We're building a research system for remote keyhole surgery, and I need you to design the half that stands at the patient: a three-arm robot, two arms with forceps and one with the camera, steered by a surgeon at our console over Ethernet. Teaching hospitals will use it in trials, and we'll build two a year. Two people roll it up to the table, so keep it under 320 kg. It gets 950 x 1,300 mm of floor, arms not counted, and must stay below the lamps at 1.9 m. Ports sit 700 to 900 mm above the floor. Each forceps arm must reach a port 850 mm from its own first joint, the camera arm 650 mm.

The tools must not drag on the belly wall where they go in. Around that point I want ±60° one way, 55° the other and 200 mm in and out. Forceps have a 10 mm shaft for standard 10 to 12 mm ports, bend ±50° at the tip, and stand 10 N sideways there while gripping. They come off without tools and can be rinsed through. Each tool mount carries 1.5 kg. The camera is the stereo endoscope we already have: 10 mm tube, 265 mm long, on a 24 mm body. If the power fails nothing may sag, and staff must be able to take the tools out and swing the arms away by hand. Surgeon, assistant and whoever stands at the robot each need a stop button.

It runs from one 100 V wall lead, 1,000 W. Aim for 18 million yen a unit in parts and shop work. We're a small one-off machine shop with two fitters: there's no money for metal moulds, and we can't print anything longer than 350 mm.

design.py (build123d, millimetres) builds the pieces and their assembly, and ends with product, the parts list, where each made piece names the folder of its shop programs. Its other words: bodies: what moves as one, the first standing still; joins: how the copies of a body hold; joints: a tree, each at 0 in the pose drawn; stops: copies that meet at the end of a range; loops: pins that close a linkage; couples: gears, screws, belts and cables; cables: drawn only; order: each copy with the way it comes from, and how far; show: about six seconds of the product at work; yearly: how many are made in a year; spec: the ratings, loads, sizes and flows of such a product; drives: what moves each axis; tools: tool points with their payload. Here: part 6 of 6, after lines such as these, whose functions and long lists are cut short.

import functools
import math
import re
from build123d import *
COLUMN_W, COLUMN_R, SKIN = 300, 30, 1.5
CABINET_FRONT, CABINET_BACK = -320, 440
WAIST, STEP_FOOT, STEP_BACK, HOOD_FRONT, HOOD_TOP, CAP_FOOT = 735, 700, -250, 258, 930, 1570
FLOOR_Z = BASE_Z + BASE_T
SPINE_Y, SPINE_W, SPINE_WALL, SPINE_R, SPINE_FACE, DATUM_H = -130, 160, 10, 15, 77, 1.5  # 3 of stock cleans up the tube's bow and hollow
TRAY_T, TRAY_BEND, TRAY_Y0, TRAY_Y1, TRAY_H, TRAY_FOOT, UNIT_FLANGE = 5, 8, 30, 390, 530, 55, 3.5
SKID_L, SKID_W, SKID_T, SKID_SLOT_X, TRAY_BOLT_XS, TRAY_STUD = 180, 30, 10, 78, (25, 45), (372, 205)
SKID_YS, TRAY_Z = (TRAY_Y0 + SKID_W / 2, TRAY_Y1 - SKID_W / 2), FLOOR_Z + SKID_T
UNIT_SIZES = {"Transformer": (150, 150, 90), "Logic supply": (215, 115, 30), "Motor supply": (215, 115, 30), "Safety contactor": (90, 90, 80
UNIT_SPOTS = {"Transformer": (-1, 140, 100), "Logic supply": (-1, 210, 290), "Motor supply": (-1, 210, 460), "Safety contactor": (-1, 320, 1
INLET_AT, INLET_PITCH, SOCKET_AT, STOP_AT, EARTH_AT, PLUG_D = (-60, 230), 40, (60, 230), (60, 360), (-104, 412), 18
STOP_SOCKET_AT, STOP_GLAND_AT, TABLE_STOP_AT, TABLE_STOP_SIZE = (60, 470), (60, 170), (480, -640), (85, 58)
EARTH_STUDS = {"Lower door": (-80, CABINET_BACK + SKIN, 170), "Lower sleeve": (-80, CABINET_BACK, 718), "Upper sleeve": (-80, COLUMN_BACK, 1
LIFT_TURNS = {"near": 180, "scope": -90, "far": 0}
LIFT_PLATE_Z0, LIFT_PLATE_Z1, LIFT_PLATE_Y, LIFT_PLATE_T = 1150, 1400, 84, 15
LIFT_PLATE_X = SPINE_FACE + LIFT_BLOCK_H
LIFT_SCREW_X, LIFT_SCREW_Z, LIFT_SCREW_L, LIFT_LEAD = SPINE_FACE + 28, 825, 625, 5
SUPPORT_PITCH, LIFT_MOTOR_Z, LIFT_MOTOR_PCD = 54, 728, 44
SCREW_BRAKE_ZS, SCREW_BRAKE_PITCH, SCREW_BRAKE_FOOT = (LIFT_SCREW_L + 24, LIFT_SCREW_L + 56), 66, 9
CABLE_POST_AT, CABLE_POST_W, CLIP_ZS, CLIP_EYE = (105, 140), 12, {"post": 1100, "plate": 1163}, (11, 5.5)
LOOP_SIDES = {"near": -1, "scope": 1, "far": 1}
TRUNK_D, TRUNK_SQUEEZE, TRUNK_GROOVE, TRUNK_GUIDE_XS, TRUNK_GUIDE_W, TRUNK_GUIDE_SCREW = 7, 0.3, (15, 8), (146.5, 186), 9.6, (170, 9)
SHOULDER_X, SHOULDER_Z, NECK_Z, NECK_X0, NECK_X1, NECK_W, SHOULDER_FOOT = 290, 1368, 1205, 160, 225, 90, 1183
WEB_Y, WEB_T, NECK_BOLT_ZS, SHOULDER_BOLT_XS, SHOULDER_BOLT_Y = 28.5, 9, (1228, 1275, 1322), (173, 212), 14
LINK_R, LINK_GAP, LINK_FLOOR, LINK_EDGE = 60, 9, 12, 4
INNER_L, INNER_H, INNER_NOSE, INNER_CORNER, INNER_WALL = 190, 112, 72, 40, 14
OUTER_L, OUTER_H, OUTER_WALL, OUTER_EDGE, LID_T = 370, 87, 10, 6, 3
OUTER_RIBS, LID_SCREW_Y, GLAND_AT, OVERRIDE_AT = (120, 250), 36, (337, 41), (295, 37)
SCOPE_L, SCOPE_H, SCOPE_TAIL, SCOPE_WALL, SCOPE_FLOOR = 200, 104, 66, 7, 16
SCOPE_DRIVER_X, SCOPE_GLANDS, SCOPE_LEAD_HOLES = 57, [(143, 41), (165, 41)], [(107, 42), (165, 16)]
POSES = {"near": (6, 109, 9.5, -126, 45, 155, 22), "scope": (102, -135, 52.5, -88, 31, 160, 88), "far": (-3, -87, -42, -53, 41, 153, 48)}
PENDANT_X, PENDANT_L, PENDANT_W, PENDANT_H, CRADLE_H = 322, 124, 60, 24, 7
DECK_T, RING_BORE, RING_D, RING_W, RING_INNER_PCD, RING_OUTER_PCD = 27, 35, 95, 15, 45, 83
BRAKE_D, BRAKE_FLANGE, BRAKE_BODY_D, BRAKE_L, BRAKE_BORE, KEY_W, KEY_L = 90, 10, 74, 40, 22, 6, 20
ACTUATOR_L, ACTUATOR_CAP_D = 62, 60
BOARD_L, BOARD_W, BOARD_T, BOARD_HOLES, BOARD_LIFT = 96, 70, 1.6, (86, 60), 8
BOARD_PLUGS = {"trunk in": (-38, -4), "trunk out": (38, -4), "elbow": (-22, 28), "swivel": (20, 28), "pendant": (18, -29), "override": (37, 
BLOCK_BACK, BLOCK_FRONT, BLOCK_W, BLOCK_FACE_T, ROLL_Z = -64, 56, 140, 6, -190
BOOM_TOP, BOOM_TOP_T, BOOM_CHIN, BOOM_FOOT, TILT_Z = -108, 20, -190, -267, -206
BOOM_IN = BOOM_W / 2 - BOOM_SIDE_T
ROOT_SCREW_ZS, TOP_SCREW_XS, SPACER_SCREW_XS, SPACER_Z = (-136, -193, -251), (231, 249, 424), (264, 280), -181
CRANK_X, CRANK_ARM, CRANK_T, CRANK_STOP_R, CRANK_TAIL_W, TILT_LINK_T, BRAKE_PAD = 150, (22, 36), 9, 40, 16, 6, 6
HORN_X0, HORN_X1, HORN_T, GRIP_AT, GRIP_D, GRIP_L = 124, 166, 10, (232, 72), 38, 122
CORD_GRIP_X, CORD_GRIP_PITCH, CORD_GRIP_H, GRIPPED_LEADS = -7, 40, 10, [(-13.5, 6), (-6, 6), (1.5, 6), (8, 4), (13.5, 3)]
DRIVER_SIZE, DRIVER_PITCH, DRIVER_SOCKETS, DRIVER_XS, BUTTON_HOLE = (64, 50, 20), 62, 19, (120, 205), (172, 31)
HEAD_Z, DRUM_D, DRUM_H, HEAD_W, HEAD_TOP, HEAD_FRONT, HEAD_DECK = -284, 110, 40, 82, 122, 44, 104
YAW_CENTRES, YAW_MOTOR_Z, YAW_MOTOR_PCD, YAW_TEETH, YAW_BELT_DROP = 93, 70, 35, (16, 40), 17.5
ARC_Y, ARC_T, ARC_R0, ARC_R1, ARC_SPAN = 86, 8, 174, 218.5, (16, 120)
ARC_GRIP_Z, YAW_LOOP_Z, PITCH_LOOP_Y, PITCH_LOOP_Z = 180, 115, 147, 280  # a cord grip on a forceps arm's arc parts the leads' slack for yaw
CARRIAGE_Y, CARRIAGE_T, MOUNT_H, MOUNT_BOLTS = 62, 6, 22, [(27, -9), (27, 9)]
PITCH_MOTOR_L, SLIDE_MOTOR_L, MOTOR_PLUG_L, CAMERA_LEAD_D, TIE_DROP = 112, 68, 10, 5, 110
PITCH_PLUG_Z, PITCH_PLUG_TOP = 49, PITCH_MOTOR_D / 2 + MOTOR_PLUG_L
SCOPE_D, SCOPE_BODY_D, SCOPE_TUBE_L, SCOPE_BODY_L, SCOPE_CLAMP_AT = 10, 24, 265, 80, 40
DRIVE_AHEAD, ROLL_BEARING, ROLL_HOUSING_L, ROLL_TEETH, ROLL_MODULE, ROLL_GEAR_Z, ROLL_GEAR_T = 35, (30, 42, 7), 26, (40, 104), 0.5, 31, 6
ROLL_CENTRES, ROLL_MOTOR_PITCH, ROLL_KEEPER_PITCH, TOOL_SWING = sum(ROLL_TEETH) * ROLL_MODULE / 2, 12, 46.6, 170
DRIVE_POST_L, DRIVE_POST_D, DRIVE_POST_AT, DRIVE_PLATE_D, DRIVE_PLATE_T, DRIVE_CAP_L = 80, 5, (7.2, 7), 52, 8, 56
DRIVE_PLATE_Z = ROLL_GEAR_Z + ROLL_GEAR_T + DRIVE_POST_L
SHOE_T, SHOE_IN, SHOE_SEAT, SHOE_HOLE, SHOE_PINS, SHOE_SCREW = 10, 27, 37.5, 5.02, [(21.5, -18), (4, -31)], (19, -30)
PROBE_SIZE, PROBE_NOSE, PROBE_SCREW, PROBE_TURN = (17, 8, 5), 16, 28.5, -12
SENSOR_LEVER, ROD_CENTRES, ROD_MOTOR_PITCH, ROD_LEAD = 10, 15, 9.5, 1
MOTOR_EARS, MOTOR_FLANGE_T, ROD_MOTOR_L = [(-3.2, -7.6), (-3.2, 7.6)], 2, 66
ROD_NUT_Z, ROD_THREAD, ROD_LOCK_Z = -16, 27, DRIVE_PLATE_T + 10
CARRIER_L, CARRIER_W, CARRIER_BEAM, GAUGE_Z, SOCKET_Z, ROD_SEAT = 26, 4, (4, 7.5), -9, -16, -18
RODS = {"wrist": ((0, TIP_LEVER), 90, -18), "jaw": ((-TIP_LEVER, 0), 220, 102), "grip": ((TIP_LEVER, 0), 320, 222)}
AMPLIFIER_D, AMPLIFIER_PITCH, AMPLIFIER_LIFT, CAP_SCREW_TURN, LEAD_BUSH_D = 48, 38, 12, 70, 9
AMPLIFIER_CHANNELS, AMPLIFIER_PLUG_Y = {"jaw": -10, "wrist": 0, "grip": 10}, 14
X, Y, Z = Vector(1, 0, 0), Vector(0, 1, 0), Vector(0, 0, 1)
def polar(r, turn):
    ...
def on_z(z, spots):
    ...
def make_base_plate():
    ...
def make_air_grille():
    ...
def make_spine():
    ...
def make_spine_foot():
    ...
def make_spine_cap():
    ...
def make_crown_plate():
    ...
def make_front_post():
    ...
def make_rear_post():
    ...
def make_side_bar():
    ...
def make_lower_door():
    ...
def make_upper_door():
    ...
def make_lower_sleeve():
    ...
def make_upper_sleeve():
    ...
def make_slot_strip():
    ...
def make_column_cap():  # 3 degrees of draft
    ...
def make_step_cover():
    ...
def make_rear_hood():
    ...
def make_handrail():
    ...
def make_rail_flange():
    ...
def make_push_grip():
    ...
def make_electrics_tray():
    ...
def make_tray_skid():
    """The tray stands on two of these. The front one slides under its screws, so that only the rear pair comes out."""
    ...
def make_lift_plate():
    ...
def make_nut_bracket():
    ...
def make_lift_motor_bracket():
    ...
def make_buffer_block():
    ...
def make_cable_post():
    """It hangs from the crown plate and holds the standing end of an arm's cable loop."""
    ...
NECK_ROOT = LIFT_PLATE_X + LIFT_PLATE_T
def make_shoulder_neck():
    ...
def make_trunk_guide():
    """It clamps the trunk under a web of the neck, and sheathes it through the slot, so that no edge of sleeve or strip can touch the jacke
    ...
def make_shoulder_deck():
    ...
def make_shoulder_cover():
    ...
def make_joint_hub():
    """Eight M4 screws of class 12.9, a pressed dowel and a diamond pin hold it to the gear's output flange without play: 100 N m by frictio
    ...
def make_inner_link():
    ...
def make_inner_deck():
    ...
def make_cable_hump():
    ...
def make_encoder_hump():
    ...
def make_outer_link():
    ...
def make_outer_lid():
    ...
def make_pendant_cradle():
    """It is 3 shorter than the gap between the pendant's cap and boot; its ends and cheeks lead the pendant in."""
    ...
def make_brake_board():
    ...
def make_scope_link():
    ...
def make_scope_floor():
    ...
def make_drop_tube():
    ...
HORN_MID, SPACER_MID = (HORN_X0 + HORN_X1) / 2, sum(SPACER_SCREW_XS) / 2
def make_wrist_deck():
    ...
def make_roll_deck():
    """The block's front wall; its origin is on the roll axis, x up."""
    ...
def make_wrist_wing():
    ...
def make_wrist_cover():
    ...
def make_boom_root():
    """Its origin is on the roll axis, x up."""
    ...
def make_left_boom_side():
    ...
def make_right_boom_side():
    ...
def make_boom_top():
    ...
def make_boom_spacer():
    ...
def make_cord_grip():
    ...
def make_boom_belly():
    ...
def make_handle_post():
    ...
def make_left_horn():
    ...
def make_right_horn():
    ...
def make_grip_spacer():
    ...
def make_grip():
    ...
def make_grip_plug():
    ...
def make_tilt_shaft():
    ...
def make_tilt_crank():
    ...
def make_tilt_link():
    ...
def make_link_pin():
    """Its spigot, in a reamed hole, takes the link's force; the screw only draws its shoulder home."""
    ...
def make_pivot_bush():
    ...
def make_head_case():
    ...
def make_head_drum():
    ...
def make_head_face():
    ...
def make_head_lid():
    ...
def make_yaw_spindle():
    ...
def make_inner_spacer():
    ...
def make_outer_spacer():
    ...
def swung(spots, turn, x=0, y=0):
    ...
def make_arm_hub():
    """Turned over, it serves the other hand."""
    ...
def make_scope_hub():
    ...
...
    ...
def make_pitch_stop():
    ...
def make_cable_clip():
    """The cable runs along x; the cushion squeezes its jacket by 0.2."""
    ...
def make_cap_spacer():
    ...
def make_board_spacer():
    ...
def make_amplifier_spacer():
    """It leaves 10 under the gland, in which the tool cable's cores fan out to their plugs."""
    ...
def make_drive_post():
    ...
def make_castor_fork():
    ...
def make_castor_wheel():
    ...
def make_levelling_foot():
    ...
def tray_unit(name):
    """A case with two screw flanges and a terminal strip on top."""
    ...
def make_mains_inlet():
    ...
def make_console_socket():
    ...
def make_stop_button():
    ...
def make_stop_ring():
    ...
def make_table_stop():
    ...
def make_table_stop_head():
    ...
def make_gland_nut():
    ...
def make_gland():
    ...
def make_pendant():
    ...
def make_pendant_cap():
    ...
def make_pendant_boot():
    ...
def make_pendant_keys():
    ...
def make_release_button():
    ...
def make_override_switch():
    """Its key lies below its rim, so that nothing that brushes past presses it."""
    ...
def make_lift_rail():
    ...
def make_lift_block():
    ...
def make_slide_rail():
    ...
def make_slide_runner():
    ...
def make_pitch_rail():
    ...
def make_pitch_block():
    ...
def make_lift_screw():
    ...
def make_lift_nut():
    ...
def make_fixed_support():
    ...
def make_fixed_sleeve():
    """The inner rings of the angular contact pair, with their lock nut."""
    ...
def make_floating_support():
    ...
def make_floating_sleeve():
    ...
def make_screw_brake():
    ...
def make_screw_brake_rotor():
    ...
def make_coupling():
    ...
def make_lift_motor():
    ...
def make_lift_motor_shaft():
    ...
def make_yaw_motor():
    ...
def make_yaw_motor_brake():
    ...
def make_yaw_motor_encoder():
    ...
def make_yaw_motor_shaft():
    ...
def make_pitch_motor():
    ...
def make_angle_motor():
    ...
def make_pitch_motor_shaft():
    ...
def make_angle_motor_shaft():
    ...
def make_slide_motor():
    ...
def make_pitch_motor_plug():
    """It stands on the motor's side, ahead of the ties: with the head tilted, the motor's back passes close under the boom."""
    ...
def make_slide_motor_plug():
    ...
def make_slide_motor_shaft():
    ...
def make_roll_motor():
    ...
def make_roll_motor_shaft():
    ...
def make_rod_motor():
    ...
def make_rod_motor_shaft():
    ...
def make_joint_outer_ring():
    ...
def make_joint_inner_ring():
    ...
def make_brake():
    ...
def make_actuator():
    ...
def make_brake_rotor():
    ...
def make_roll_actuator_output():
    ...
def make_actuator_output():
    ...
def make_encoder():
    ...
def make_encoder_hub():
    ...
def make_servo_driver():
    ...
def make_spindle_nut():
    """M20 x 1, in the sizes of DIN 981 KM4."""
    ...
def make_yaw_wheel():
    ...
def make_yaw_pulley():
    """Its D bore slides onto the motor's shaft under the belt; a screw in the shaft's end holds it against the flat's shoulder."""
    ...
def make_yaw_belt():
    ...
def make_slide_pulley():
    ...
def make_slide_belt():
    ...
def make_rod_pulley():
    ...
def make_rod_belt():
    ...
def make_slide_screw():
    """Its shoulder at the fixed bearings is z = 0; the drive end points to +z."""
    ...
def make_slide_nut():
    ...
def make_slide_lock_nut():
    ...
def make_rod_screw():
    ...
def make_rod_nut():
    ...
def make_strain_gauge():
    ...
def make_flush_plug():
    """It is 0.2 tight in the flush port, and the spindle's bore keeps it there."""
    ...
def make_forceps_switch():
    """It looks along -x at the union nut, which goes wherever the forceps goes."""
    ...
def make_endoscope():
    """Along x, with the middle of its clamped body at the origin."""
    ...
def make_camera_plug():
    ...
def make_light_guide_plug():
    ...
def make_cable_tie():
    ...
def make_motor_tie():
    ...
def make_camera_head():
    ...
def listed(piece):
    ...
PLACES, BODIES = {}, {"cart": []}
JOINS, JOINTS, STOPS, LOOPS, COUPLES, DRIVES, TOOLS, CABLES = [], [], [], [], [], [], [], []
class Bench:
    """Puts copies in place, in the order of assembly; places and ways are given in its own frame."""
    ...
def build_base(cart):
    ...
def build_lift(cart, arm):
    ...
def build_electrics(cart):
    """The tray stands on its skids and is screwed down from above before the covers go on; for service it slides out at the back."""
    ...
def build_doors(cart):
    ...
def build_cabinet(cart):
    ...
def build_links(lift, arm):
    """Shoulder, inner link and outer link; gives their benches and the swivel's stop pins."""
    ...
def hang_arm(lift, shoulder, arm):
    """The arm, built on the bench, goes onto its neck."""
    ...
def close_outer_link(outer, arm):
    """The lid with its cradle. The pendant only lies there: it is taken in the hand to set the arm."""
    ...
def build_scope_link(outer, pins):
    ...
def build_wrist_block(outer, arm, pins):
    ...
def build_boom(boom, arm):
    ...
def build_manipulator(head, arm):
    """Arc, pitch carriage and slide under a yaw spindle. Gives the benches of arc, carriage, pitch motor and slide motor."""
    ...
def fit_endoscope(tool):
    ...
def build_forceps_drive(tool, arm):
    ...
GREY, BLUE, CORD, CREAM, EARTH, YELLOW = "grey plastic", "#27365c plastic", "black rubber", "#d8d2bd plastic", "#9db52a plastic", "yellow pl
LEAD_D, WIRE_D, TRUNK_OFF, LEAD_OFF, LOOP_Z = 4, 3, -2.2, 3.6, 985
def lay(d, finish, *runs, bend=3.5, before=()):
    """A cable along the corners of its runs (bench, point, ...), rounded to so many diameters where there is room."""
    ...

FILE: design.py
def coils(bench, corners, coil_d=18, lead=7.5, tail=30):
    """The way of a retractile cord with a straight tail at each end."""
    path = Edge.make_spline([Vector(p) for p in corners])
    steps = round((path.length - 2 * tail) / lead) * 4
    points = [path @ 0, path @ (tail / 2 / path.length)]
    for k in range(steps + 1):
        at = (tail + k * (path.length - 2 * tail) / steps) / path.length
        along = path % at
        points.append(path @ at + along.cross(Vector(0.5, 1, 0)).normalized().rotate(Axis((0, 0, 0), along), 90 * k) * coil_d / 2)
    points = [Vector(bench.point(p)) for p in [*points, path @ (1 - tail / 2 / path.length)]]
    return [(bench.body, p, points[min(k + 1, len(points) - 1)] - points[max(k - 1, 0)]) for k, p in enumerate(points)]


def terminal(name, along, lane=None, rise=24):
    """The way out of a unit's terminal strip, to a lane in front of the tray."""
    (s, y, z), top = UNIT_SPOTS[name], TRAY_Z + UNIT_SIZES[name][1] / 2 + 10
    x = s * (TRAY_T / 2 + 15)
    return [(x, y + along, z + top), (x, y + along, z + top + rise), *([(s * lane, y + along, z + top + rise)] if lane else [])]


def wire_cabinet(cart):
    inlet, over, earth = (INLET_AT[0], CABINET_BACK + SKIN - 28, INLET_AT[1]), TRAY_Z + TRAY_H + 20, Vector(*EARTH_AT, FLOOR_Z + 3)
    lay(WIRE_D, EARTH, (cart, Vector(inlet) - Z * 15, Vector(inlet) - (0, 15, 15), (EARTH_AT[0] + 15, inlet[1] - 15, INLET_AT[1] - 15), (*EARTH_AT, INLET_AT[1] - 30), (*EARTH_AT, FLOOR_Z + 5)))
    starts = [[(x, y - 8, z), (x, y - 22, z), (x, y - 22, min(z, WAIST) - 25)] for x, y, z in EARTH_STUDS.values()]
    starts.append([(x, TRAY_STUD[0], TRAY_Z + TRAY_STUD[1]) for x in (-9.5, -40)])
    for start, turn in zip(starts, (100, 65, 30, -10)):
        lane = earth + Vector(polar(14, turn))
        lay(WIRE_D, EARTH, (cart, *start, (lane.X, lane.Y, start[-1][2]), lane, earth + Vector(polar(4.2, turn))))
    start = terminal("Transformer", 55, 110)
    lay(6, CORD, (cart, inlet, (INLET_AT[0], 385, INLET_AT[1]), (-105, 370, start[-1][2]), *start[::-1]))
    for source, load, lane, d in ((("Transformer", 25), ("Logic supply", -45), 60, 5), (("Transformer", -10), ("Motor supply", -80), 75, 5), (("Motor supply", 90), ("Safety contactor", -30), 60, 6),
                                  (("Logic supply", 75), ("Safety contactor", -8), 90, 5)):
        lay(d, CORD, (cart, *terminal(*source, lane), *terminal(*load, lane)[::-1]))
    # Switched 48 V, switched 24 V, standing 24 V, and the monitor contact.
    for source, load, lane, d in ((("Safety contactor", -19), ("Distributor", 85), 75, 6), (("Safety contactor", 3), ("Distributor", 95), 75, 5), (("Logic supply", 60), ("Battery unit", 8), 60, 5)):
        start, end = terminal(*source, lane), terminal(*load)[0]
        lay(d, GREY, (cart, *start, (*start[-1][:2], over), (*end[:2], over), end))
    start, end = terminal("Safety contactor", 29, 45), terminal("Computer", 86, rise=45)
    lay(WIRE_D, GREY, (cart, *start, *[(x, TRAY_Y1 + 12, end[-1][2]) for x in (start[-1][0], end[-1][0])], *end[::-1]))
    for load, along, lane in (("Computer", 74, 100), ("Lift amplifier", 42, 85)):
        lay(6, GREY, (cart, *terminal("Distributor", along, lane), *terminal(load, along, lane)[::-1]))
    lay(5, GREY, (cart, *terminal("Computer", 20, 90), *terminal("Lift amplifier", 20, 90)[::-1]))
    lay(5, GREY, (cart, *terminal("Battery unit", -8, 65), *terminal("Distributor", 60, 65)[::-1]))
    start = terminal("Computer", 95, 80)
    lay(6, GREY, (cart, *start, (SOCKET_AT[0], 390, start[-1][2]), (SOCKET_AT[0], 390, SOCKET_AT[1]), (SOCKET_AT[0], CABINET_BACK + SKIN - 12, SOCKET_AT[1])))


def wire_stops(cart):
    """Both channels run from the contactor through the hood's button, the console's and the table's; the three leads are put in series at the hood button's terminals."""
    start, (x, y), under, face = terminal("Safety contactor", 19, 60), STOP_AT, HOOD_TOP - 45, CABINET_BACK + SKIN
    lay(LEAD_D, YELLOW, (cart, *start, (*start[-1][:2], 800), (x - 6, y, 800), (x - 6, y, under)))
    u, z = STOP_SOCKET_AT
    lay(LEAD_D, YELLOW, (cart, (x, y + 6, under), (x, y + 6, 760), (u, 408, 700), (u, 408, z), (u, face - 12, z)))
    (u, z), (a, b), (width, high), d = STOP_GLAND_AT, TABLE_STOP_AT, TABLE_STOP_SIZE, 6
    cart.at(Pos(a, b)).unit([("Table stop",), ("Table stop head",)])  # it is set down at the assistant's feet
    lay(d, YELLOW, (cart, (x + 6, y, under), (x + 6, y, 760), (85, 402, 700), (85, 402, z + 60), (u, 402, z), (u, face + 60, z), (u, face + 60, d / 2), (a, face + 60, d / 2),
                    (a, b + width + 70, d / 2), (a, b + width, high / 3), (a, b + width / 2, high / 3)))


def wire_lift(cart, lift, arm):
    """The leads of lift motor and screw brake; gives the trunk's runs from the distributor, through the post's clip, to the bottom of its hanging loop."""
    k, s = list(LIFT_TURNS).index(arm), LOOP_SIDES[arm]
    start, low = terminal("Lift amplifier", -25 - 20 * k, 125 - 15 * k), 430 + 20 * k
    around = {"near": [(-LIFT_SCREW_X, 0, low)], "scope": [(110, SPINE_Y - LIFT_SCREW_X, low)], "far": []}[arm]
    lay(6, CORD, (cart, *start, (*start[-1][:2], low), (start[-1][0], 0, low), *around), (lift, (LIFT_SCREW_X, 0, low), (LIFT_SCREW_X, 0, LIFT_MOTOR_Z - 185)))
    low, high = LIFT_MOTOR_Z - 150, LIFT_SCREW_Z + SCREW_BRAKE_ZS[1]
    lay(WIRE_D, CORD, (lift, (LIFT_SCREW_X, -s * 20, low), (LIFT_SCREW_X, -s * 60, low), (85, -s * 90, low + 20), (85, -s * 90, high + 22), (LIFT_SCREW_X, -s * 18, high + 22), (LIFT_SCREW_X, -s * 18, high)))
    start, high = terminal("Distributor", -80 + 25 * k)[0], 770 + 20 * k
    riser, clip = (137, s * 122), (CABLE_POST_AT[0] - CLIP_EYE[0], s * (CABLE_POST_AT[1] - CABLE_POST_W / 2 - CLIP_EYE[1]))
    return (cart, start, (*start[:2], high), *([(141, 0, high)] if arm == "scope" else [])), (lift, *([(100, 141, high)] if arm == "scope" else []), (*riser, high), (*riser, CLIP_ZS["post"] + 40), (*clip, CLIP_ZS["post"] + 40), (*clip, LOOP_Z))


def wire_links(cart, lift, arm, shoulder, inner, outer, pendant):
    """The trunk from the column to the brake board, the leads back to the elbow's and the shoulder's brake, and the pendant's cord."""
    y, out, plug = LOOP_SIDES[arm] * WEB_Y, NECK_Z - (TRUNK_D - TRUNK_SQUEEZE) / 2, LINK_FLOOR + BOARD_LIFT + BOARD_T
    clip = (LIFT_PLATE_X + LIFT_PLATE_T / 2 + CLIP_EYE[0], LOOP_SIDES[arm] * (LIFT_PLATE_Y + CLIP_EYE[1]))

    def board(name):
        return OUTER_L / 2 + BOARD_PLUGS[name][0], BOARD_PLUGS[name][1]

    lay(TRUNK_D, GREY, *wire_lift(cart, lift, arm), (lift.at(body=shoulder.body), (*clip, LOOP_Z), (*clip, out), (NECK_ROOT - TRUNK_GROOVE[1], y, out), (200, y, out), (SHOULDER_X, 0, out)),
        (inner, (0, TRUNK_OFF, -120), (0, TRUNK_OFF, 55), (112, -8, 55), (112, -8, -30), (INNER_L, TRUNK_OFF, -30), (INNER_L, TRUNK_OFF, INNER_H)), (outer, (0, 0, 62), (*board("trunk in"), 62), (*board("trunk in"), plug)), bend=3.05)
    x, z = OVERRIDE_AT
    lay(LEAD_D, CORD, (outer, (x, LINK_R - 32, z), (x, 4, z), (OUTER_RIBS[1], 4, z), (*board("override"), z), (*board("override"), plug)))
    back = INNER_H - DECK_T - BRAKE_L
    lay(LEAD_D, CORD, (outer, (*board("elbow"), plug), (*board("elbow"), 48), (110, 12, 48), (20, 12, 48)), (inner, (INNER_L, LEAD_OFF, INNER_H + 40), (INNER_L, LEAD_OFF, -12), (INNER_L - 24, 18, -12), (INNER_L - 24, 18, back)))
    lay(LEAD_D, CORD, (inner, (INNER_L - 30, 4, back), (INNER_L - 30, 4, 25), (70, 4, 25), (40, 4, 42), (0, LEAD_OFF, 42), (0, LEAD_OFF, -125)), (shoulder, (0, 30, -116), (0, 30, -DECK_T - BRAKE_L)))
    boot, gland = (outer.frame.inverse() * pendant.frame * Pos(-PENDANT_L / 2 - 54, 0, PENDANT_H / 2)).position, Vector(GLAND_AT[0], -LINK_R - 16, GLAND_AT[1])
    hang = Vector(GLAND_AT[0] - 92, -100, 0)
    cord = coils(outer, [boot, (boot + hang) / 2 + Vector(-6, -10, 34), hang + Z * 20, hang - Z * 135, hang + Vector(46, 0, -184), hang + Vector(96, 0, -130), hang + Vector(96, 0, -40), gland - (0, 24, 21)])
    lay(6, CORD, (outer, gland - (0, 24, 21), gland - Y * 24, (GLAND_AT[0], -12, GLAND_AT[1]), (228, -12, 46), (*board("pendant"), 46), (*board("pendant"), plug)), before=cord)
    return [(outer, (*board(name), plug), (*board(name), z), (270, side, z), (OUTER_L, side / 4, z)) for name, z, side in (("trunk out", 62, -8), ("swivel", 48, 14))]


def wire_boom(trunk, lead, block, boom, head, bar):
    """From the brake board to the swivel's brake and the boom's drivers, actuators, button and yaw drive. Gives the starts of the manipulator's leads."""
    face = BOOM_TOP - BOOM_TOP_T - DRIVER_SIZE[2] + 6
    (a, m, b), (c, _, e) = ([x + k * DRIVER_SOCKETS for k in (-1, 0, 1)] for x in DRIVER_XS)
    lay(TRUNK_D, GREY, trunk, (block, (0, TRUNK_OFF, 0), (0, TRUNK_OFF, -108), (-56, TRUNK_OFF, -140), (-56, TRUNK_OFF, ROLL_Z)), (boom, (a, TRUNK_OFF, ROLL_Z), (a, TRUNK_OFF, face)), bend=3.2)
    lay(LEAD_D, CORD, lead, (block, (0, LEAD_OFF, 0), (0, LEAD_OFF, -108), (-24, 18, -108), (-24, 18, -DECK_T - BRAKE_L)))
    lay(LEAD_D, CORD, (block, (BLOCK_FRONT - DECK_T - ACTUATOR_L, 14, ROLL_Z - 21), (-50, 14, ROLL_Z - 21), (-50, LEAD_OFF, ROLL_Z)), (boom, (a, LEAD_OFF, ROLL_Z), (a, LEAD_OFF + 4, face)))
    lay(LEAD_D, CORD, (boom, (a, -15, face), (a, -15, TILT_Z), (CRANK_X - ACTUATOR_CAP_D / 2, -15, TILT_Z)))
    horn_y = BOOM_IN - HORN_T - LEAD_D / 2 - 0.5
    lay(LEAD_D, "white plastic", (boom, (b, 15, face), (b, 15, face - 14), (*BUTTON_HOLE, face - 14), (*BUTTON_HOLE, BOOM_TOP), (BUTTON_HOLE[0], horn_y, -36), (GRIP_AT[0] - 4, horn_y, -22), (GRIP_AT[0], horn_y, 20), (GRIP_AT[0], 0, 44)),
        (bar, (0, 0, 0), (0, 0, BOOM_IN + GRIP_L - 30)))
    lay(LEAD_D, GREY, (boom, (b, -3, face), (b, -3, face - 20), (c, -3, face - 20), (c, -3, face)))
    lay(5, CORD, (boom, (b, -14, face), (b, -14, face - 22), (188, -23, face - 22), (215, -23, face - 62), (255, -22, face - 2)), (head, (-YAW_CENTRES - 42, 0, 140), (-YAW_CENTRES - 20, 0, 140)))
    lay(WIRE_D, CORD, (boom, (b, 10, face), (b, 10, face - 16), (240, 34, face - 16), (350, 34, face - 16)), (head, (-40, 24, HEAD_DECK + 8), (-18, 13, HEAD_DECK + 8)))
    xs = (SPACER_MID - 15, SPACER_MID + 13, SPACER_MID + 31)
    return [[(boom, (start, y, face), (start, y, face - 18), (xs[0] - 16, y, face - 20), *[(x, y, SPACER_Z + 6 + d / 2) for x in xs], (xs[-1], y, -200), (xs[-1], y, -240))] for start, (y, d) in zip((m, m, e, e, e), GRIPPED_LEADS)]


def wire_scope_link(trunk, lead, link):
    """From the brake board to the endoscope link's brake, driver and yaw drive. Gives the starts of the manipulator's leads."""
    floor, half = SCOPE_FLOOR - SCOPE_H, DRIVER_SIZE[0] / 2 - 6
    socket, face, motor_x = floor + DRIVER_SIZE[2] / 2, floor + DRIVER_SIZE[2] - 6, SCOPE_L - YAW_CENTRES
    lay(TRUNK_D, GREY, trunk, (link, (0, TRUNK_OFF, 0), (0, TRUNK_OFF, -SCOPE_H - 30), (104, 0, -SCOPE_H - 30), (104, 0, socket), (SCOPE_DRIVER_X + half, 0, socket)))
    lay(LEAD_D, CORD, lead, (link, (0, LEAD_OFF, 0), (0, LEAD_OFF, -112), (-24, 18, -112), (-24, 18, -DECK_T - BRAKE_L)))
    ((x, y), (u, v)), front, high = SCOPE_LEAD_HOLES, SCOPE_DRIVER_X + DRIVER_SOCKETS, face + 18
    lay(LEAD_D, CORD, (link, (front, 12, face), (front, 12, -48), (front, y, -48), (x, y, -48), (x, y, 60), (motor_x, 20, 60)))
    lay(2, CORD, (link, (front, 2, face), (front - 4, 2, -35), (front - 4, 34, -35), (u - 18, 34, -35), (u, v, -35), (u, v, 9), (SCOPE_L - 20, 9, 9)))
    return [[(link, (SCOPE_DRIVER_X, 10 - s, face), (SCOPE_DRIVER_X, 10 - s, high), (SCOPE_DRIVER_X, y + s, high), (x - 22, y + s, high), (x, y, high), (x, y, -SCOPE_H - 60))] for s, (x, y) in zip((0, 6), SCOPE_GLANDS)]


def wire_forceps_arm(arm, starts, pivot, tool, mount, slide_motor, saddle):
    side, barrel = -1 if arm == "near" else 1, saddle.at(body=f"{arm} barrel")
    rear, board, plug = DRIVE_PLATE_Z + DRIVE_CAP_L, DRIVE_PLATE_Z + DRIVE_CAP_L - 6 - AMPLIFIER_LIFT, MOUNT_H + PITCH_PLUG_Z

    def hanging(k):
        """Round the yaw loop, up through the arc's cord grip, and over and down the pitch loop."""
        x, d = GRIPPED_LEADS[k]
        y = ARC_Y + ARC_T + d / 2
        yaw_loop = [(-20, 150 + x, 282 + x), (x, 205, 258), (x, 232, 172), (x, 185, YAW_LOOP_Z), (x, y, YAW_LOOP_Z)]
        pitch_loop = [(x, y, PITCH_LOOP_Z), (x, PITCH_LOOP_Y, PITCH_LOOP_Z), (x, 114 if k else PITCH_LOOP_Y, 150 + x)]
        return *starts[k], (pivot, *[(u, side * v, z) for u, v, z in (*yaw_loop, (x, y, ARC_GRIP_Z), *pitch_loop)])

    def round_the_arc(k):
        return *hanging(k), (tool, (250, side * 104, 4 + 8 * k))

    lay(6, BLUE, *hanging(0), (mount, *on_z(plug, [(PITCH_PLUG_TOP + 26, side * -45), (PITCH_PLUG_TOP + 26, 0), (PITCH_PLUG_TOP, 0)])), bend=5)
    lay(6, BLUE, *round_the_arc(1), (slide_motor, (0, 0, -120), (0, 0, -SLIDE_MOTOR_L - MOTOR_PLUG_L)), bend=8)
    lay(6, BLUE, *round_the_arc(2), (tool, (320, side * 80, 100), (400, side * 20, 110)), (saddle, (0, 50, rear + 80), (0, 0, rear + 60)), (barrel, (0, 0, rear + 18), (0, 0, board + 6)), bend=8)
    for s in (-1, 1):  # its jacket ends under the gland, and the cores part to the two flat plugs
        lay(2.5, GREY, (barrel, (0, s * 1.4, board + 6), (0, s * 1.4, board + 1.6), (0, s * (AMPLIFIER_PLUG_Y + 2), board + 1.6)))
    lay(LEAD_D, BLUE, *round_the_arc(3), (tool, (310, side * 80, 108), (300, side * 20, 120)), (saddle, (0, 70, 40), (0, 70, -58), (0, ROLL_CENTRES, -58), (0, ROLL_CENTRES, ROLL_HOUSING_L - 56)), bend=8)
    (x, y), z = swung([(PROBE_SCREW - 5, PROBE_SIZE[1] / 2)], PROBE_TURN)[0], -SHOE_T - PROBE_SIZE[2] / 2
    lay(WIRE_D, BLUE, *round_the_arc(4), (tool, (304, side * 80, 114), (294, side * 26, 126)), (saddle, (side * x, 70, 40), (side * x, 60, z), (side * x, y, z)), bend=8)
    for name, (x, y) in ROD_MOTORS.items():
        way, low = Vector(x, y).normalized() * 2.2, DRIVE_PLATE_Z - MOTOR_FLANGE_T - ROD_MOTOR_L
        face, fan, channel = board - BOARD_T, board - BOARD_T - 8, AMPLIFIER_CHANNELS[name]
        corners = [(channel, AMPLIFIER_PLUG_Y, face), (channel, AMPLIFIER_PLUG_Y, fan), way + Z * fan, way + Z * (DRIVE_PLATE_Z - 18), way * 3.2 + Z * (DRIVE_PLATE_Z - 28), way * 3.2 + Z * (low - 8), Vector(x, y, low - 8), Vector(x, y, low)]
        lay(1.8, GREY, (barrel, *corners))  # six cores: two for the motor, four for its encoder
        spot, way, top = Vector(RODS[name][0]), Vector(polar(1, RODS[name][1])), DRIVE_PLATE_Z + ROD_NUT_Z
        for s in (-1, 1):  # one pair feeds the bridge, the other reads it
            start, end = (point + way.cross(Z) * s * 0.4 for point in (way * 2.6, spot + way * (SENSOR_LEVER - CARRIER_BEAM[1] - 0.45)))
            lay(0.8, CREAM, (barrel, *[(channel + s, -AMPLIFIER_PLUG_Y, z) for z in (face, fan)], start + Z * fan, start + Z * (DRIVE_PLATE_Z - 3)), (barrel.at(body=f"{arm} {name} rod"), end + Z * (top + 5), end + Z * (top + GAUGE_Z + 2)))

def wire_scope_arm(cart, starts, pivot, tool, mount, slide_motor, saddle):
    for k, end in enumerate([(mount, (-60, -150, 60), (-60, -143, MOUNT_H + 17), (-18, -143, MOUNT_H + 17)), (slide_motor, (40, 0, -130), (0, 0, -110), (0, 0, -SLIDE_MOTOR_L - MOTOR_PLUG_L))]):
        lay(LEAD_D, BLUE, *starts[k], (pivot, (-45 - 5 * k, 0, 290), (-50 - 5 * k, -5, 165), (-105 - 5 * k, 10, 165), (-80 - 5 * k, 45, 260), (0, 60, 270 + 6 * k)), *([(tool, (240, 50, 150))] if k else []), end, bend=8)
    back = SCOPE_BODY_L - SCOPE_CLAMP_AT + 28
    tie = Bench(Pos(Vector(saddle.point(X * (back + 52))) - Z * TIE_DROP) * Rot(0, 0, POSES["scope"][3]), saddle.body, saddle.steps)
    tie.put("Cable tie", way=X, travel=20)
    for k, (d, finish, start, reach) in enumerate(((CAMERA_LEAD_D, CREAM, (back, -4, 0), 40), (CAMERA_LEAD_D, CREAM, (back, 4, 0), 52), (8, CORD, (34, 0, 28), 130))):
        x, y, _ = saddle.point(Vector(start) + X * reach)
        y -= 14 * k
        plug = cart.at(Pos(x + 120, y, PLUG_D / 2))
        plug.put("Light guide plug" if d > 5 else "Camera plug")
        tied = [(tie, *[(0, math.copysign(d / 2, start[1]), z) for z in (20, -20)])] if start[1] else []
        lay(d, finish, (saddle, start, Vector(start) + X * (reach / 2), Vector(start) + Vector(0.8 * reach, 0, -0.45 * reach)), *tied, (cart, (x + 10, y, 700), (x + 10, y, PLUG_D / 2)), (plug, (0, 0, 0)), bend=7)


def build_robot():
    cart = Bench()
    build_base(cart)
    lifts = {arm: build_lift(cart, arm) for arm in ("scope", "far", "near")}
    build_electrics(cart)
    build_cabinet(cart)
    build_doors(cart)
    wire_cabinet(cart)
    wire_stops(cart)
    for arm, lift in lifts.items():
        shoulder, inner, outer, pins = build_links(lift, arm)
        if arm == "scope":
            head = build_scope_link(outer, pins)
            feeds = wire_links(cart, lift, arm, shoulder, inner, outer, close_outer_link(outer, arm))
            benches = build_manipulator(head, arm)
            wire_scope_arm(cart, wire_scope_link(*feeds, head.at(Pos(-SCOPE_L, 0, SCOPE_H))), *benches, fit_endoscope(benches[1]))
        else:
            boom = build_wrist_block(outer, arm, pins)
            head, bar = build_boom(boom, arm)
            feeds = wire_links(cart, lift, arm, shoulder, inner, outer, close_outer_link(outer, arm))
            benches = build_manipulator(head, arm)
            wire_forceps_arm(arm, wire_boom(*feeds, boom.at(body=f"{arm} block"), boom, head, bar), *benches, build_forceps_drive(benches[1], arm))
        hang_arm(lift, shoulder, arm)
    return cart.steps


def copies(piece, part):
    return [place * part for place in PLACES[piece]]


ORDER = build_robot()

if __name__ == "__main__":
    assembly = Compound(children=[
        *copies("Base plate", make_base_plate()),  # Base plate
        *copies("Air grille", make_air_grille()),  # Air grille
        *copies("Spine foot", make_spine_foot()),  # Spine foot
        *copies("Spine", make_spine()),  # Spine
        *copies("Spine cap", make_spine_cap()),  # Spine cap
        *copies("Nut bracket", make_nut_bracket()),  # Nut bracket
        *copies("Lift motor bracket", make_lift_motor_bracket()),  # Lift motor bracket
        *copies("Lift plate", make_lift_plate()),  # Lift plate
        *copies("Buffer block", make_buffer_block()),  # Buffer block
        *copies("Front post", make_front_post()),  # Front post
        *copies("Rear post", make_rear_post()),  # Rear post
        *copies("Side bar", make_side_bar()),  # Side bar
        *copies("Lower sleeve", make_lower_sleeve()),  # Lower sleeve
        *copies("Upper sleeve", make_upper_sleeve()),  # Upper sleeve
        *copies("Slot strip", make_slot_strip()),  # Slot strip
        *copies("Step cover", make_step_cover()),  # Step cover
        *copies("Crown plate", make_crown_plate()),  # Crown plate
        *copies("Cable post", make_cable_post()),  # Cable post
        *copies("Column cap", make_column_cap()),  # Column cap
        *copies("Rear hood", make_rear_hood()),  # Rear hood
        *copies("Rail flange", make_rail_flange()),  # Rail flange
        *copies("Handrail", make_handrail()),  # Handrail
        *copies("Push grip", make_push_grip()),  # Push grip
        *copies("Electrics tray", make_electrics_tray()),  # Electrics tray
        *copies("Tray skid", make_tray_skid()),  # Tray skid
        *copies("Lower door", make_lower_door()),  # Lower door
        *copies("Upper door", make_upper_door()),  # Upper door
        *copies("Shoulder neck", make_shoulder_neck()),  # Shoulder neck
        *copies("Trunk guide", make_trunk_guide()),  # Trunk guide
        *copies("Shoulder deck", make_shoulder_deck()),  # Shoulder deck
        *copies("Joint hub", make_joint_hub()),  # Joint hub
        *copies("Inner link", make_inner_link()),  # Inner link
        *copies("Cable hump", make_cable_hump()),  # Cable hump
        *copies("Inner deck", make_inner_deck()),  # Inner deck
        *copies("Outer link", make_outer_link()),  # Outer link
        *copies("Brake board", make_brake_board()),  # Brake board
        *copies("Scope link", make_scope_link()),  # Scope link
        *copies("Lead bush", make_lead_bush()),  # Lead bush
        *copies("Scope floor", make_scope_floor()),  # Scope floor
        *copies("Outer spacer", make_outer_spacer()),  # Outer spacer
        *copies("Inner spacer", make_inner_spacer()),  # Inner spacer
        *copies("Yaw spindle", make_yaw_spindle()),  # Yaw spindle
        *copies("Encoder hump", make_encoder_hump()),  # Encoder hump
        *copies("Outer lid", make_outer_lid()),  # Outer lid
        *copies("Pendant cradle", make_pendant_cradle()),  # Pendant cradle
        *copies("Drop tube", make_drop_tube()),  # Drop tube
        *copies("Scope hub", make_scope_hub()),  # Scope hub
        *copies("Arc", make_arc()),  # Arc
        *copies("Gear sector", make_gear_sector()),  # Gear sector
        *copies("Slide channel", make_slide_channel()),  # Slide channel
        *copies("Far saddle", make_far_saddle()),  # Far saddle
        *copies("Slide block", make_slide_block()),  # Slide block
        *copies("Belt case", make_belt_case()),  # Belt case
        *copies("Belt lid", make_belt_lid()),  # Belt lid
        *copies("Slide cover", make_slide_cover()),  # Slide cover
        *copies("Scope guide", make_scope_guide()),  # Scope guide
        *copies("Guide bush", make_guide_bush()),  # Guide bush
        *copies("Scope clamp", make_scope_clamp()),  # Scope clamp
        *copies("Scope carriage", make_scope_carriage()),  # Scope carriage
        *copies("Pitch mount", make_pitch_mount()),  # Pitch mount
        *copies("Pitch pinion", make_pitch_pinion()),  # Pitch pinion
        *copies("Clamp cap", make_clamp_cap()),  # Clamp cap
        *copies("Shoulder cover", make_shoulder_cover()),  # Shoulder cover
        *copies("Wrist deck", make_wrist_deck()),  # Wrist deck
        *copies("Wrist wing", make_wrist_wing()),  # Wrist wing
        *copies("Roll deck", make_roll_deck()),  # Roll deck
        *copies("Wrist cover", make_wrist_cover()),  # Wrist cover
        *copies("Boom root", make_boom_root()),  # Boom root
        *copies("Left boom side", make_left_boom_side()),  # Left boom side
        *copies("Tilt shaft", make_tilt_shaft()),  # Tilt shaft
        *copies("Tilt crank", make_tilt_crank()),  # Tilt crank
        *copies("Head case", make_head_case()),  # Head case
        *copies("Tilt link", make_tilt_link()),  # Tilt link
        *copies("Link pin", make_link_pin()),  # Link pin
        *copies("Head drum", make_head_drum()),  # Head drum
        *copies("Head lid", make_head_lid()),  # Head lid
        *copies("Head face", make_head_face()),  # Head face
        *copies("Right boom side", make_right_boom_side()),  # Right boom side
        *copies("Pivot bush", make_pivot_bush()),  # Pivot bush
        *copies("Boom top", make_boom_top()),  # Boom top
        *copies("Handle post", make_handle_post()),  # Handle post
        *copies("Left horn", make_left_horn()),  # Left horn
        *copies("Right horn", make_right_horn()),  # Right horn
        *copies("Grip spacer", make_grip_spacer()),  # Grip spacer
        *copies("Grip plug", make_grip_plug()),  # Grip plug
        *copies("Grip", make_grip()),  # Grip
        *copies("Boom spacer", make_boom_spacer()),  # Boom spacer
        *copies("Cord grip", make_cord_grip()),  # Cord grip
        *copies("Boom belly", make_boom_belly()),  # Boom belly
        *copies("Arm hub", make_arm_hub()),  # Arm hub
        *copies("Slide nose", make_slide_nose()),  # Slide nose
        *copies("Forceps carriage", make_forceps_carriage()),  # Forceps carriage
        *copies("Far roll housing", make_far_roll_housing()),  # Far roll housing
        *copies("Outer roll spacer", make_outer_roll_spacer()),  # Outer roll spacer
        *copies("Inner roll spacer", make_inner_roll_spacer()),  # Inner roll spacer
        *copies("Roll pinion", make_roll_pinion()),  # Roll pinion
        *copies("Far tool shoe", make_far_tool_shoe()),  # Far tool shoe
        *copies("Roll spindle", make_roll_spindle()),  # Roll spindle
        *copies("Motor plate", make_motor_plate()),  # Motor plate
        *copies("Motor flange", make_motor_flange()),  # Motor flange
        *copies("Rod carrier", make_rod_carrier()),  # Rod carrier
        *copies("Drive cap", make_drive_cap()),  # Drive cap
        *copies("Amplifier board", make_amplifier_board()),  # Amplifier board
        *copies("Lock ring", make_lock_ring()),  # Lock ring
        *copies("Jaw slider", make_jaw_slider()),  # Jaw slider
        *copies("Grip slider", make_grip_slider()),  # Grip slider
        *copies("Cross link", make_cross_link()),  # Cross link
        *copies("Tip link", make_tip_link()),  # Tip link
        *copies("Rod fork", make_rod_fork()),  # Rod fork
        *copies("Jaw", make_jaw()),  # Jaw
        *copies("Grip jaw", make_grip_jaw()),  # Grip jaw
        *copies("Clevis", make_clevis()),  # Clevis
        *copies("Wrist lug", make_wrist_lug()),  # Wrist lug
        *copies("Wrist rod", make_wrist_rod()),  # Wrist rod
        *copies("Push rod", make_push_rod()),  # Push rod
        *copies("Forceps tube", make_forceps_tube()),  # Forceps tube
        *copies("Rod guide", make_rod_guide()),  # Rod guide
        *copies("Forceps hub", make_forceps_hub()),  # Forceps hub
        *copies("Rod seal", make_rod_seal()),  # Rod seal
        *copies("Seal plate", make_seal_plate()),  # Seal plate
        *copies("Union nut", make_union_nut()),  # Union nut
        *copies("Near saddle", make_near_saddle()),  # Near saddle
        *copies("Near roll housing", make_near_roll_housing()),  # Near roll housing
        *copies("Near tool shoe", make_near_tool_shoe()),  # Near tool shoe
        *copies("Castor fork", make_castor_fork()),  # Castor fork
        *copies("Castor wheel", make_castor_wheel()),  # Castor wheel
        *copies("Levelling foot", make_levelling_foot()),  # Levelling foot
        *copies("Foot nut", make_foot_nut()),  # Foot nut
        *copies("Lift rail", make_lift_rail()),  # Lift rail
        *copies("Lift block", make_lift_block()),  # Lift block
        *copies("Lift screw", make_lift_screw()),  # Lift screw
        *copies("Lift nut", make_lift_nut()),  # Lift nut
        *copies("Fixed support", make_fixed_support()),  # Fixed support
        *copies("Fixed sleeve", make_fixed_sleeve()),  # Fixed sleeve
        *copies("Floating support", make_floating_support()),  # Floating support
        *copies("Floating sleeve", make_floating_sleeve()),  # Floating sleeve
        *copies("Screw brake", make_screw_brake()),  # Screw brake
        *copies("Screw brake rotor", make_screw_brake_rotor()),  # Screw brake rotor
        *copies("Coupling key", make_coupling_key()),  # Coupling key
        *copies("Lift motor", make_lift_motor()),  # Lift motor
        *copies("Lift motor shaft", make_lift_motor_shaft()),  # Lift motor shaft
        *copies("Coupling", make_coupling()),  # Coupling
        *copies("Cable clip", make_cable_clip()),  # Cable clip
        *copies("Lift buffer", make_lift_buffer()),  # Lift buffer
        *copies("Clinch nut", make_clinch_nut()),  # Clinch nut
        *copies("Flush nut", make_flush_nut()),  # Flush nut
        *copies("Cap spacer", make_cap_spacer()),  # Cap spacer
        *copies("Stop button", make_stop_button()),  # Stop button
        *copies("Stop ring", make_stop_ring()),  # Stop ring
        *copies("Transformer", tray_unit("Transformer")),  # Transformer
        *copies("Logic supply", tray_unit("Logic supply")),  # Logic supply
        *copies("Motor supply", tray_unit("Motor supply")),  # Motor supply
        *copies("Safety contactor", tray_unit("Safety contactor")),  # Safety contactor
        *copies("Computer", tray_unit("Computer")),  # Computer
        *copies("Lift amplifier", tray_unit("Lift amplifier")),  # Lift amplifier
        *copies("Distributor", tray_unit("Distributor")),  # Distributor
        *copies("Battery unit", tray_unit("Battery unit")),  # Battery unit
        *copies("Mains inlet", make_mains_inlet()),  # Mains inlet
        *copies("Console socket", make_console_socket()),  # Console socket
        *copies("Socket nut", make_socket_nut()),  # Socket nut
        *copies("Stop socket", make_console_socket()),  # Stop socket
        *copies("Gland nut", make_gland_nut()),  # Gland nut
        *copies("Table stop", make_table_stop()),  # Table stop
        *copies("Table stop head", make_table_stop_head()),  # Table stop head
        *copies("Joint outer ring", make_joint_outer_ring()),  # Joint outer ring
        *copies("Joint inner ring", make_joint_inner_ring()),  # Joint inner ring
        *copies("Key", make_key()),  # Key
        *copies("Brake", make_brake()),  # Brake
        *copies("Brake rotor", make_brake_rotor()),  # Brake rotor
        *copies("Encoder", make_encoder()),  # Encoder
        *copies("Encoder hub", make_encoder_hub()),  # Encoder hub
        *copies("Stop pin 8x18", make_stop_pin(8, 18)),  # Stop pin 8x18
        *copies("Board spacer", make_board_spacer()),  # Board spacer
        *copies("Amplifier spacer", make_amplifier_spacer()),  # Amplifier spacer
        *copies("Gland", make_gland()),  # Gland
        *copies("Yaw motor", make_yaw_motor()),  # Yaw motor
        *copies("Yaw motor brake", make_yaw_motor_brake()),  # Yaw motor brake
        *copies("Yaw motor encoder", make_yaw_motor_encoder()),  # Yaw motor encoder
        *copies("Yaw motor shaft", make_yaw_motor_shaft()),  # Yaw motor shaft
        *copies("Flange screw M3x12", make_flange_screw(3, 12)),  # Flange screw M3x12
        *copies("Yaw pulley", make_yaw_pulley()),  # Yaw pulley
        *copies("Yaw wheel", make_yaw_wheel()),  # Yaw wheel
        *copies("Spindle nut", make_spindle_nut()),  # Spindle nut
        *copies("Servo driver", make_servo_driver()),  # Servo driver
        *copies("Yaw belt", make_yaw_belt()),  # Yaw belt
        *copies("Pendant", make_pendant()),  # Pendant
        *copies("Pendant cap", make_pendant_cap()),  # Pendant cap
        *copies("Pendant boot", make_pendant_boot()),  # Pendant boot
        *copies("Pendant keys", make_pendant_keys()),  # Pendant keys
        *copies("Pitch rail", make_pitch_rail()),  # Pitch rail
        *copies("Pitch block", make_pitch_block()),  # Pitch block
        *copies("Pitch stop", make_pitch_stop()),  # Pitch stop
        *copies("Slide rail", make_slide_rail()),  # Slide rail
        *copies("Slide runner", make_slide_runner()),  # Slide runner
        *copies("Slide screw", make_slide_screw()),  # Slide screw
        *copies("Slide nut", make_slide_nut()),  # Slide nut
        *copies("Slide lock nut", make_slide_lock_nut()),  # Slide lock nut
        *copies("Slide motor", make_slide_motor()),  # Slide motor
        *copies("Slide motor shaft", make_slide_motor_shaft()),  # Slide motor shaft
        *copies("Slide motor plug", make_slide_motor_plug()),  # Slide motor plug
        *copies("Flange screw M3x8", make_flange_screw(3, 8)),  # Flange screw M3x8
        *copies("Flange screw M5x12", make_flange_screw(5, 12)),  # Flange screw M5x12
        *copies("Slide pulley", make_slide_pulley()),  # Slide pulley
        *copies("Slide belt", make_slide_belt()),  # Slide belt
        *copies("Angle motor", make_angle_motor()),  # Angle motor
        *copies("Angle motor shaft", make_angle_motor_shaft()),  # Angle motor shaft
        *copies("Endoscope", make_endoscope()),  # Endoscope
        *copies("Camera head", make_camera_head()),  # Camera head
        *copies("Cable tie", make_cable_tie()),  # Cable tie
        *copies("Motor tie", make_motor_tie()),  # Motor tie
        *copies("Camera plug", make_camera_plug()),  # Camera plug
        *copies("Light guide plug", make_light_guide_plug()),  # Light guide plug
        *copies("Actuator", make_actuator()),  # Actuator
        *copies("Actuator output", make_actuator_output()),  # Actuator output
        *copies("Roll actuator", make_actuator()),  # Roll actuator
        *copies("Roll actuator output", make_roll_actuator_output()),  # Roll actuator output
        *copies("Spring pin 5x28", make_spring_pin(5, 28)),  # Spring pin 5x28
        *copies("Release button", make_release_button()),  # Release button
        *copies("Override switch", make_override_switch()),  # Override switch
        *copies("Pitch motor", make_pitch_motor()),  # Pitch motor
        *copies("Pitch motor shaft", make_pitch_motor_shaft()),  # Pitch motor shaft
        *copies("Pitch motor plug", make_pitch_motor_plug()),  # Pitch motor plug
        *copies("Roll motor", make_roll_motor()),  # Roll motor
        *copies("Roll motor shaft", make_roll_motor_shaft()),  # Roll motor shaft
        *copies("Thumb screw M4x20", make_thumb_screw()),  # Thumb screw M4x20
        *copies("Drive post", make_drive_post()),  # Drive post
        *copies("Outer ring 3x8", make_outer_ring("3x8")),  # Outer ring 3x8
        *copies("Inner ring 3x8", make_inner_ring("3x8")),  # Inner ring 3x8
        *copies("Rod screw", make_rod_screw()),  # Rod screw
        *copies("Rod nut", make_rod_nut()),  # Rod nut
        *copies("Strain gauge", make_strain_gauge()),  # Strain gauge
        *copies("Flush plug", make_flush_plug()),  # Flush plug
        *copies("Forceps switch", make_forceps_switch()),  # Forceps switch
        *copies("Rod motor", make_rod_motor()),  # Rod motor
        *copies("Rod motor shaft", make_rod_motor_shaft()),  # Rod motor shaft
        *copies("Rod pulley", make_rod_pulley()),  # Rod pulley
        *copies("Rod belt", make_rod_belt()),  # Rod belt
        *copies("Tip pin", make_tip_pin("Tip pin")),  # Tip pin
        *copies("Wrist pin", make_tip_pin("Wrist pin")),  # Wrist pin
        *copies("Crank pin", make_tip_pin("Crank pin")),  # Crank pin
        *copies("Jaw pin", make_tip_pin("Jaw pin")),  # Jaw pin
        *copies("Catch screw", make_catch_screw()),  # Catch screw
        *copies("Button screw M3x10", make_button_screw(3, 10)),  # Button screw M3x10
        *copies("Button screw M3x5", make_button_screw(3, 5)),  # Button screw M3x5
        *copies("Button screw M3x6", make_button_screw(3, 6)),  # Button screw M3x6
        *copies("Button screw M3x8", make_button_screw(3, 8)),  # Button screw M3x8
        *copies("Button screw M4x10", make_button_screw(4, 10)),  # Button screw M4x10
        *copies("Button screw M4x12", make_button_screw(4, 12)),  # Button screw M4x12
        *copies("Button screw M4x8", make_button_screw(4, 8)),  # Button screw M4x8
        *copies("Button screw M5x12", make_button_screw(5, 12)),  # Button screw M5x12
        *copies("Button screw M5x8", make_button_screw(5, 8)),  # Button screw M5x8
        *copies("Button screw M6x25", make_button_screw(6, 25)),  # Button screw M6x25
        *copies("Dowel 5x12", make_dowel(5, 12)),  # Dowel 5x12
        *copies("Dowel 5x16", make_dowel(5, 16)),  # Dowel 5x16
        *copies("Dowel 3x10", make_dowel(3, 10)),  # Dowel 3x10
        *copies("Dowel 3x16", make_dowel(3, 16)),  # Dowel 3x16
        *copies("Dowel 4x14", make_dowel(4, 14)),  # Dowel 4x14
        *copies("Dowel 5x24", make_dowel(5, 24)),  # Dowel 5x24
        *copies("Dowel 3x8", make_dowel(3, 8)),  # Dowel 3x8
        *copies("Dowel 2x14", make_dowel(2, 14)),  # Dowel 2x14
        *copies("Diamond pin 3x10", make_diamond_pin("3x10")),  # Diamond pin 3x10
        *copies("Diamond pin 3x16", make_diamond_pin("3x16")),  # Diamond pin 3x16
        *copies("Diamond pin 4x12", make_diamond_pin("4x12")),  # Diamond pin 4x12
        *copies("Diamond pin 4x14", make_diamond_pin("4x14")),  # Diamond pin 4x14
        *copies("Diamond pin 5x12", make_diamond_pin("5x12")),  # Diamond pin 5x12
        *copies("Diamond pin 5x16", make_diamond_pin("5x16")),  # Diamond pin 5x16
        *copies("Diamond pin 5x24", make_diamond_pin("5x24")),  # Diamond pin 5x24
        *copies("Inner ring 6000", make_inner_ring("6000")),  # Inner ring 6000
        *copies("Inner ring 6005", make_inner_ring("6005")),  # Inner ring 6005
        *copies("Inner ring 6806", make_inner_ring("6806")),  # Inner ring 6806
        *copies("Inner ring 696", make_inner_ring("696")),  # Inner ring 696
        *copies("Lock nut M3", make_lock_nut(3)),  # Lock nut M3
        *copies("Lock nut M4", make_lock_nut(4)),  # Lock nut M4
        *copies("Outer ring 6000", make_outer_ring("6000")),  # Outer ring 6000
        *copies("Outer ring 6005", make_outer_ring("6005")),  # Outer ring 6005
        *copies("Outer ring 6806", make_outer_ring("6806")),  # Outer ring 6806
        *copies("Outer ring 696", make_outer_ring("696")),  # Outer ring 696
        *copies("Screw M1.6x5", make_screw(1.6, 5)),  # Screw M1.6x5
        *copies("Screw M10x35", make_screw(10, 35)),  # Screw M10x35
        *copies("Screw M10x55", make_screw(10, 55)),  # Screw M10x55
        *copies("Screw M12x25", make_screw(12, 25)),  # Screw M12x25
        *copies("Countersunk screw M2x6", make_countersunk_screw(2, 6)),  # Countersunk screw M2x6
        *copies("Screw M2x8", make_screw(2, 8)),  # Screw M2x8
        *copies("Screw M2x10", make_screw(2, 10)),  # Screw M2x10
        *copies("Screw M3x10", make_screw(3, 10)),  # Screw M3x10
        *copies("Screw M3x12", make_screw(3, 12)),  # Screw M3x12
        *copies("Screw M3x16", make_screw(3, 16)),  # Screw M3x16
        *copies("Screw M3x20", make_screw(3, 20)),  # Screw M3x20
        *copies("Screw M3x6", make_screw(3, 6)),  # Screw M3x6
        *copies("Screw M3x8", make_screw(3, 8)),  # Screw M3x8
        *copies("Screw M4x10", make_screw(4, 10)),  # Screw M4x10
        *copies("Screw M4x12", make_screw(4, 12)),  # Screw M4x12
        *copies("Screw M4x16", make_screw(4, 16)),  # Screw M4x16
        *copies("Screw M4x20", make_screw(4, 20)),  # Screw M4x20
        *copies("Screw M4x35", make_screw(4, 35)),  # Screw M4x35
        *copies("Screw M4x45", make_screw(4, 45)),  # Screw M4x45
        *copies("Screw M4x50", make_screw(4, 50)),  # Screw M4x50
        *copies("Screw M4x8", make_screw(4, 8)),  # Screw M4x8
        *copies("Screw M5x12", make_screw(5, 12)),  # Screw M5x12
        *copies("Screw M5x16", make_screw(5, 16)),  # Screw M5x16
        *copies("Screw M5x20", make_screw(5, 20)),  # Screw M5x20
        *copies("Screw M5x25", make_screw(5, 25)),  # Screw M5x25
        *copies("Screw M5x30", make_screw(5, 30)),  # Screw M5x30
        *copies("Screw M5x50", make_screw(5, 50)),  # Screw M5x50
        *copies("Screw M6x12", make_screw(6, 12)),  # Screw M6x12
        *copies("Screw M6x16", make_screw(6, 16)),  # Screw M6x16
        *copies("Screw M6x20", make_screw(6, 20)),  # Screw M6x20
        *copies("Screw M6x25", make_screw(6, 25)),  # Screw M6x25
        *copies("Screw M6x35", make_screw(6, 35)),  # Screw M6x35
        *copies("Screw M8x16", make_screw(8, 16)),  # Screw M8x16
        *copies("Screw M8x20", make_screw(8, 20)),  # Screw M8x20
        *copies("Screw M8x25", make_screw(8, 25)),  # Screw M8x25
        *copies("Screw M8x35", make_screw(8, 35)),  # Screw M8x35
        *copies("Set screw M2x3", make_set_screw(2, 3)),  # Set screw M2x3
        *copies("Set screw M3x5", make_set_screw(3, 5)),  # Set screw M3x5
        *copies("Set screw M4x4", make_set_screw(4, 4)),  # Set screw M4x4
        *copies("Set screw M4x8", make_set_screw(4, 8)),  # Set screw M4x8
    ])

product = {
    "name": "Three-arm laparoscopic surgical robot",
    "yearly": 2,  # a laboratory's research system
    "pieces": {piece: listed(piece) for piece in PLACES},
    "bodies": BODIES,
    "joins": JOINS,
    "joints": JOINTS,
    "stops": STOPS,
    "loops": LOOPS,
    "couples": COUPLES,
    "drives": DRIVES,
    "tools": TOOLS,
    # Supply rails:
    #   100 V AC 10 A: inlet with switch and fuses > isolating transformer > both supplies; the earth core ends in the base plate, and the tray, both sleeves and the inlet's door have a lead to it.
    #   Switched 48 V, 12.5 A, 31 A for 5 s: motor supply > first pole of the safety contactor > distributor > lift amplifier and the three trunks.
    #     The drivers step down, so the rail carries power, not motor current. At peak torque and full speed a lift takes 2.3 A, yaw 1.3, pitch 1.5, insertion 1.1 and an actuator 0.8: 22 A all at once.
    #     What sinking lifts and braking motors feed back, the lift amplifier's shunt regulator burns: from 52 V, 50 W lasting, on the drives' side of the contactor.
    #   Switched 24 V, 8.2 A: logic supply (14.6 A) > second pole of the safety contactor > distributor > lift brakes and the three trunks, for the tool drives and the set-up brakes.
    #   Standing 24 V, 3 A: logic supply > contactor coil, and battery unit > distributor > computer and the three trunks, for the drivers' logic, encoders and pendants.
    #     It lasts half an hour without mains. It reaches no motor, and a set-up brake only through that arm's override switch.
    #   5 V 0.5 A: second driver > amplifier board, gauges and the tool's encoders.
    # Three two-channel stop buttons lie in series: on the hood, at the table on a cord, and on the surgeon's console through the stop socket, without whose plug nothing runs.
    # Each drops both poles: all 24 drives lose their power and every brake closes. The monitor contact tells the computer.
    # Each trunk (7 mm: the three DC rails, 0 V, CAN) loops between two clips in a corner of the column, passes the hollow hubs and the brake board, and ends at the arm's first servo driver;
    # its contacts go into their plugs after it is threaded. From the board on it also has the cores RELEASE and PERMIT.
    #   Lift motors, 48 V, 6 A peak, with brake and multi-turn encoder: lift amplifier, one 6 mm cable each, and a 3 mm lead on to the screw's brake; the computer commands it by CAN.
    #   Yaw (6 A peak), pitch (1.5 A) and insertion motors (2.5 A), with brakes and encoders: first driver, 48 V, one cable each; the yaw encoder has its own. All three axes read absolute.
    #   Boom roll and tilt actuators (48 V, 2 A peak, own drivers, CAN): one 4 mm lead each from the first driver's loop-through. They run only while a pendant key is held.
    #   Tool roll motor (0.6 A, 4 mm cable) and rod motors (0.4 A, one 6 mm cable): second driver, switched 24 V. The board in the drive's cap shares that cable out to motors and encoders,
    #   and sends the three rod forces to that driver's analogue inputs. Before a forceps goes in, the roll homes on its stop pin and each nut on its bearing.
    #   Set-up brakes of shoulder, elbow and swivel, switched 24 V, 0.4 A each, and their CAN encoders: 4 mm leads from the brake board to the swivel, and to the elbow and on to the shoulder.
    #   Two switches in series open them: RELEASE, from the grip's button or the pendant's key, and PERMIT, which the computer gives through the first driver only while nothing of the arm is in the port.
    #   The endoscope's slide draws it 77 clear. A forceps' slide only draws the jaws into the port, so there the forceps switch (24 V, 3 mm cable, second driver's input) must also see that the forceps is off.
    #   It conducts only then, so that a broken lead withholds PERMIT.
    #   After a stop, or without mains or computer: thumb screws free forceps drives and endoscope; the override switch on each outer link (4 mm lead to the brake board) feeds the brakes from the battery
    #   and bridges PERMIT, and the pendant's key, a plain contact, then frees the arm, which is swung off the table.
    #   These three axes are upright, so a freed arm stays where it is; without power all hold.
    # The endoscope's three plugs belong in the camera unit and light source, which are other equipment; they lie on the floor
    "cables": CABLES,
    "order": ORDER,
    "show": [
        {"move": {"near insertion": 120, "far insertion": 120, "scope insertion": 60, "near grip": 10, "far grip": 10, "near lift": -25, "far lift": -25, "scope lift": 20}, "seconds": 1.5},
        {"move": {"near shoulder": -6, "near elbow": -4, "near swivel": 8, "far shoulder": 6, "far elbow": 4, "far swivel": -8, "near boom roll": 3, "far boom roll": -3, "near tilt": 3, "far tilt": 3, "near yaw": -15, "far yaw": 15, "near pitch": -15, "far pitch": -12}, "seconds": 1},
        {"move": {"near insertion": 30, "far insertion": 30, "scope pitch": 8, "scope yaw": -6, "near grip": 45, "far grip": 45, "near jaw": 20, "far jaw": 20}, "seconds": 1},
        {"move": {"near tool roll": 90, "far tool roll": -90, "near wrist": 35, "far wrist": -35, "near grip": 8, "far grip": 8}, "seconds": 1},
        {"move": {"near insertion": 90, "far insertion": 90, "near yaw": 0, "far yaw": 0, "near pitch": 0, "far pitch": 0, "near tool roll": 0, "far tool roll": 0, "near wrist": 0, "far wrist": 0}, "seconds": 1.5},
    ],
    "spec": {"grams": 250000, "volts": 100, "watts": 1000},
}
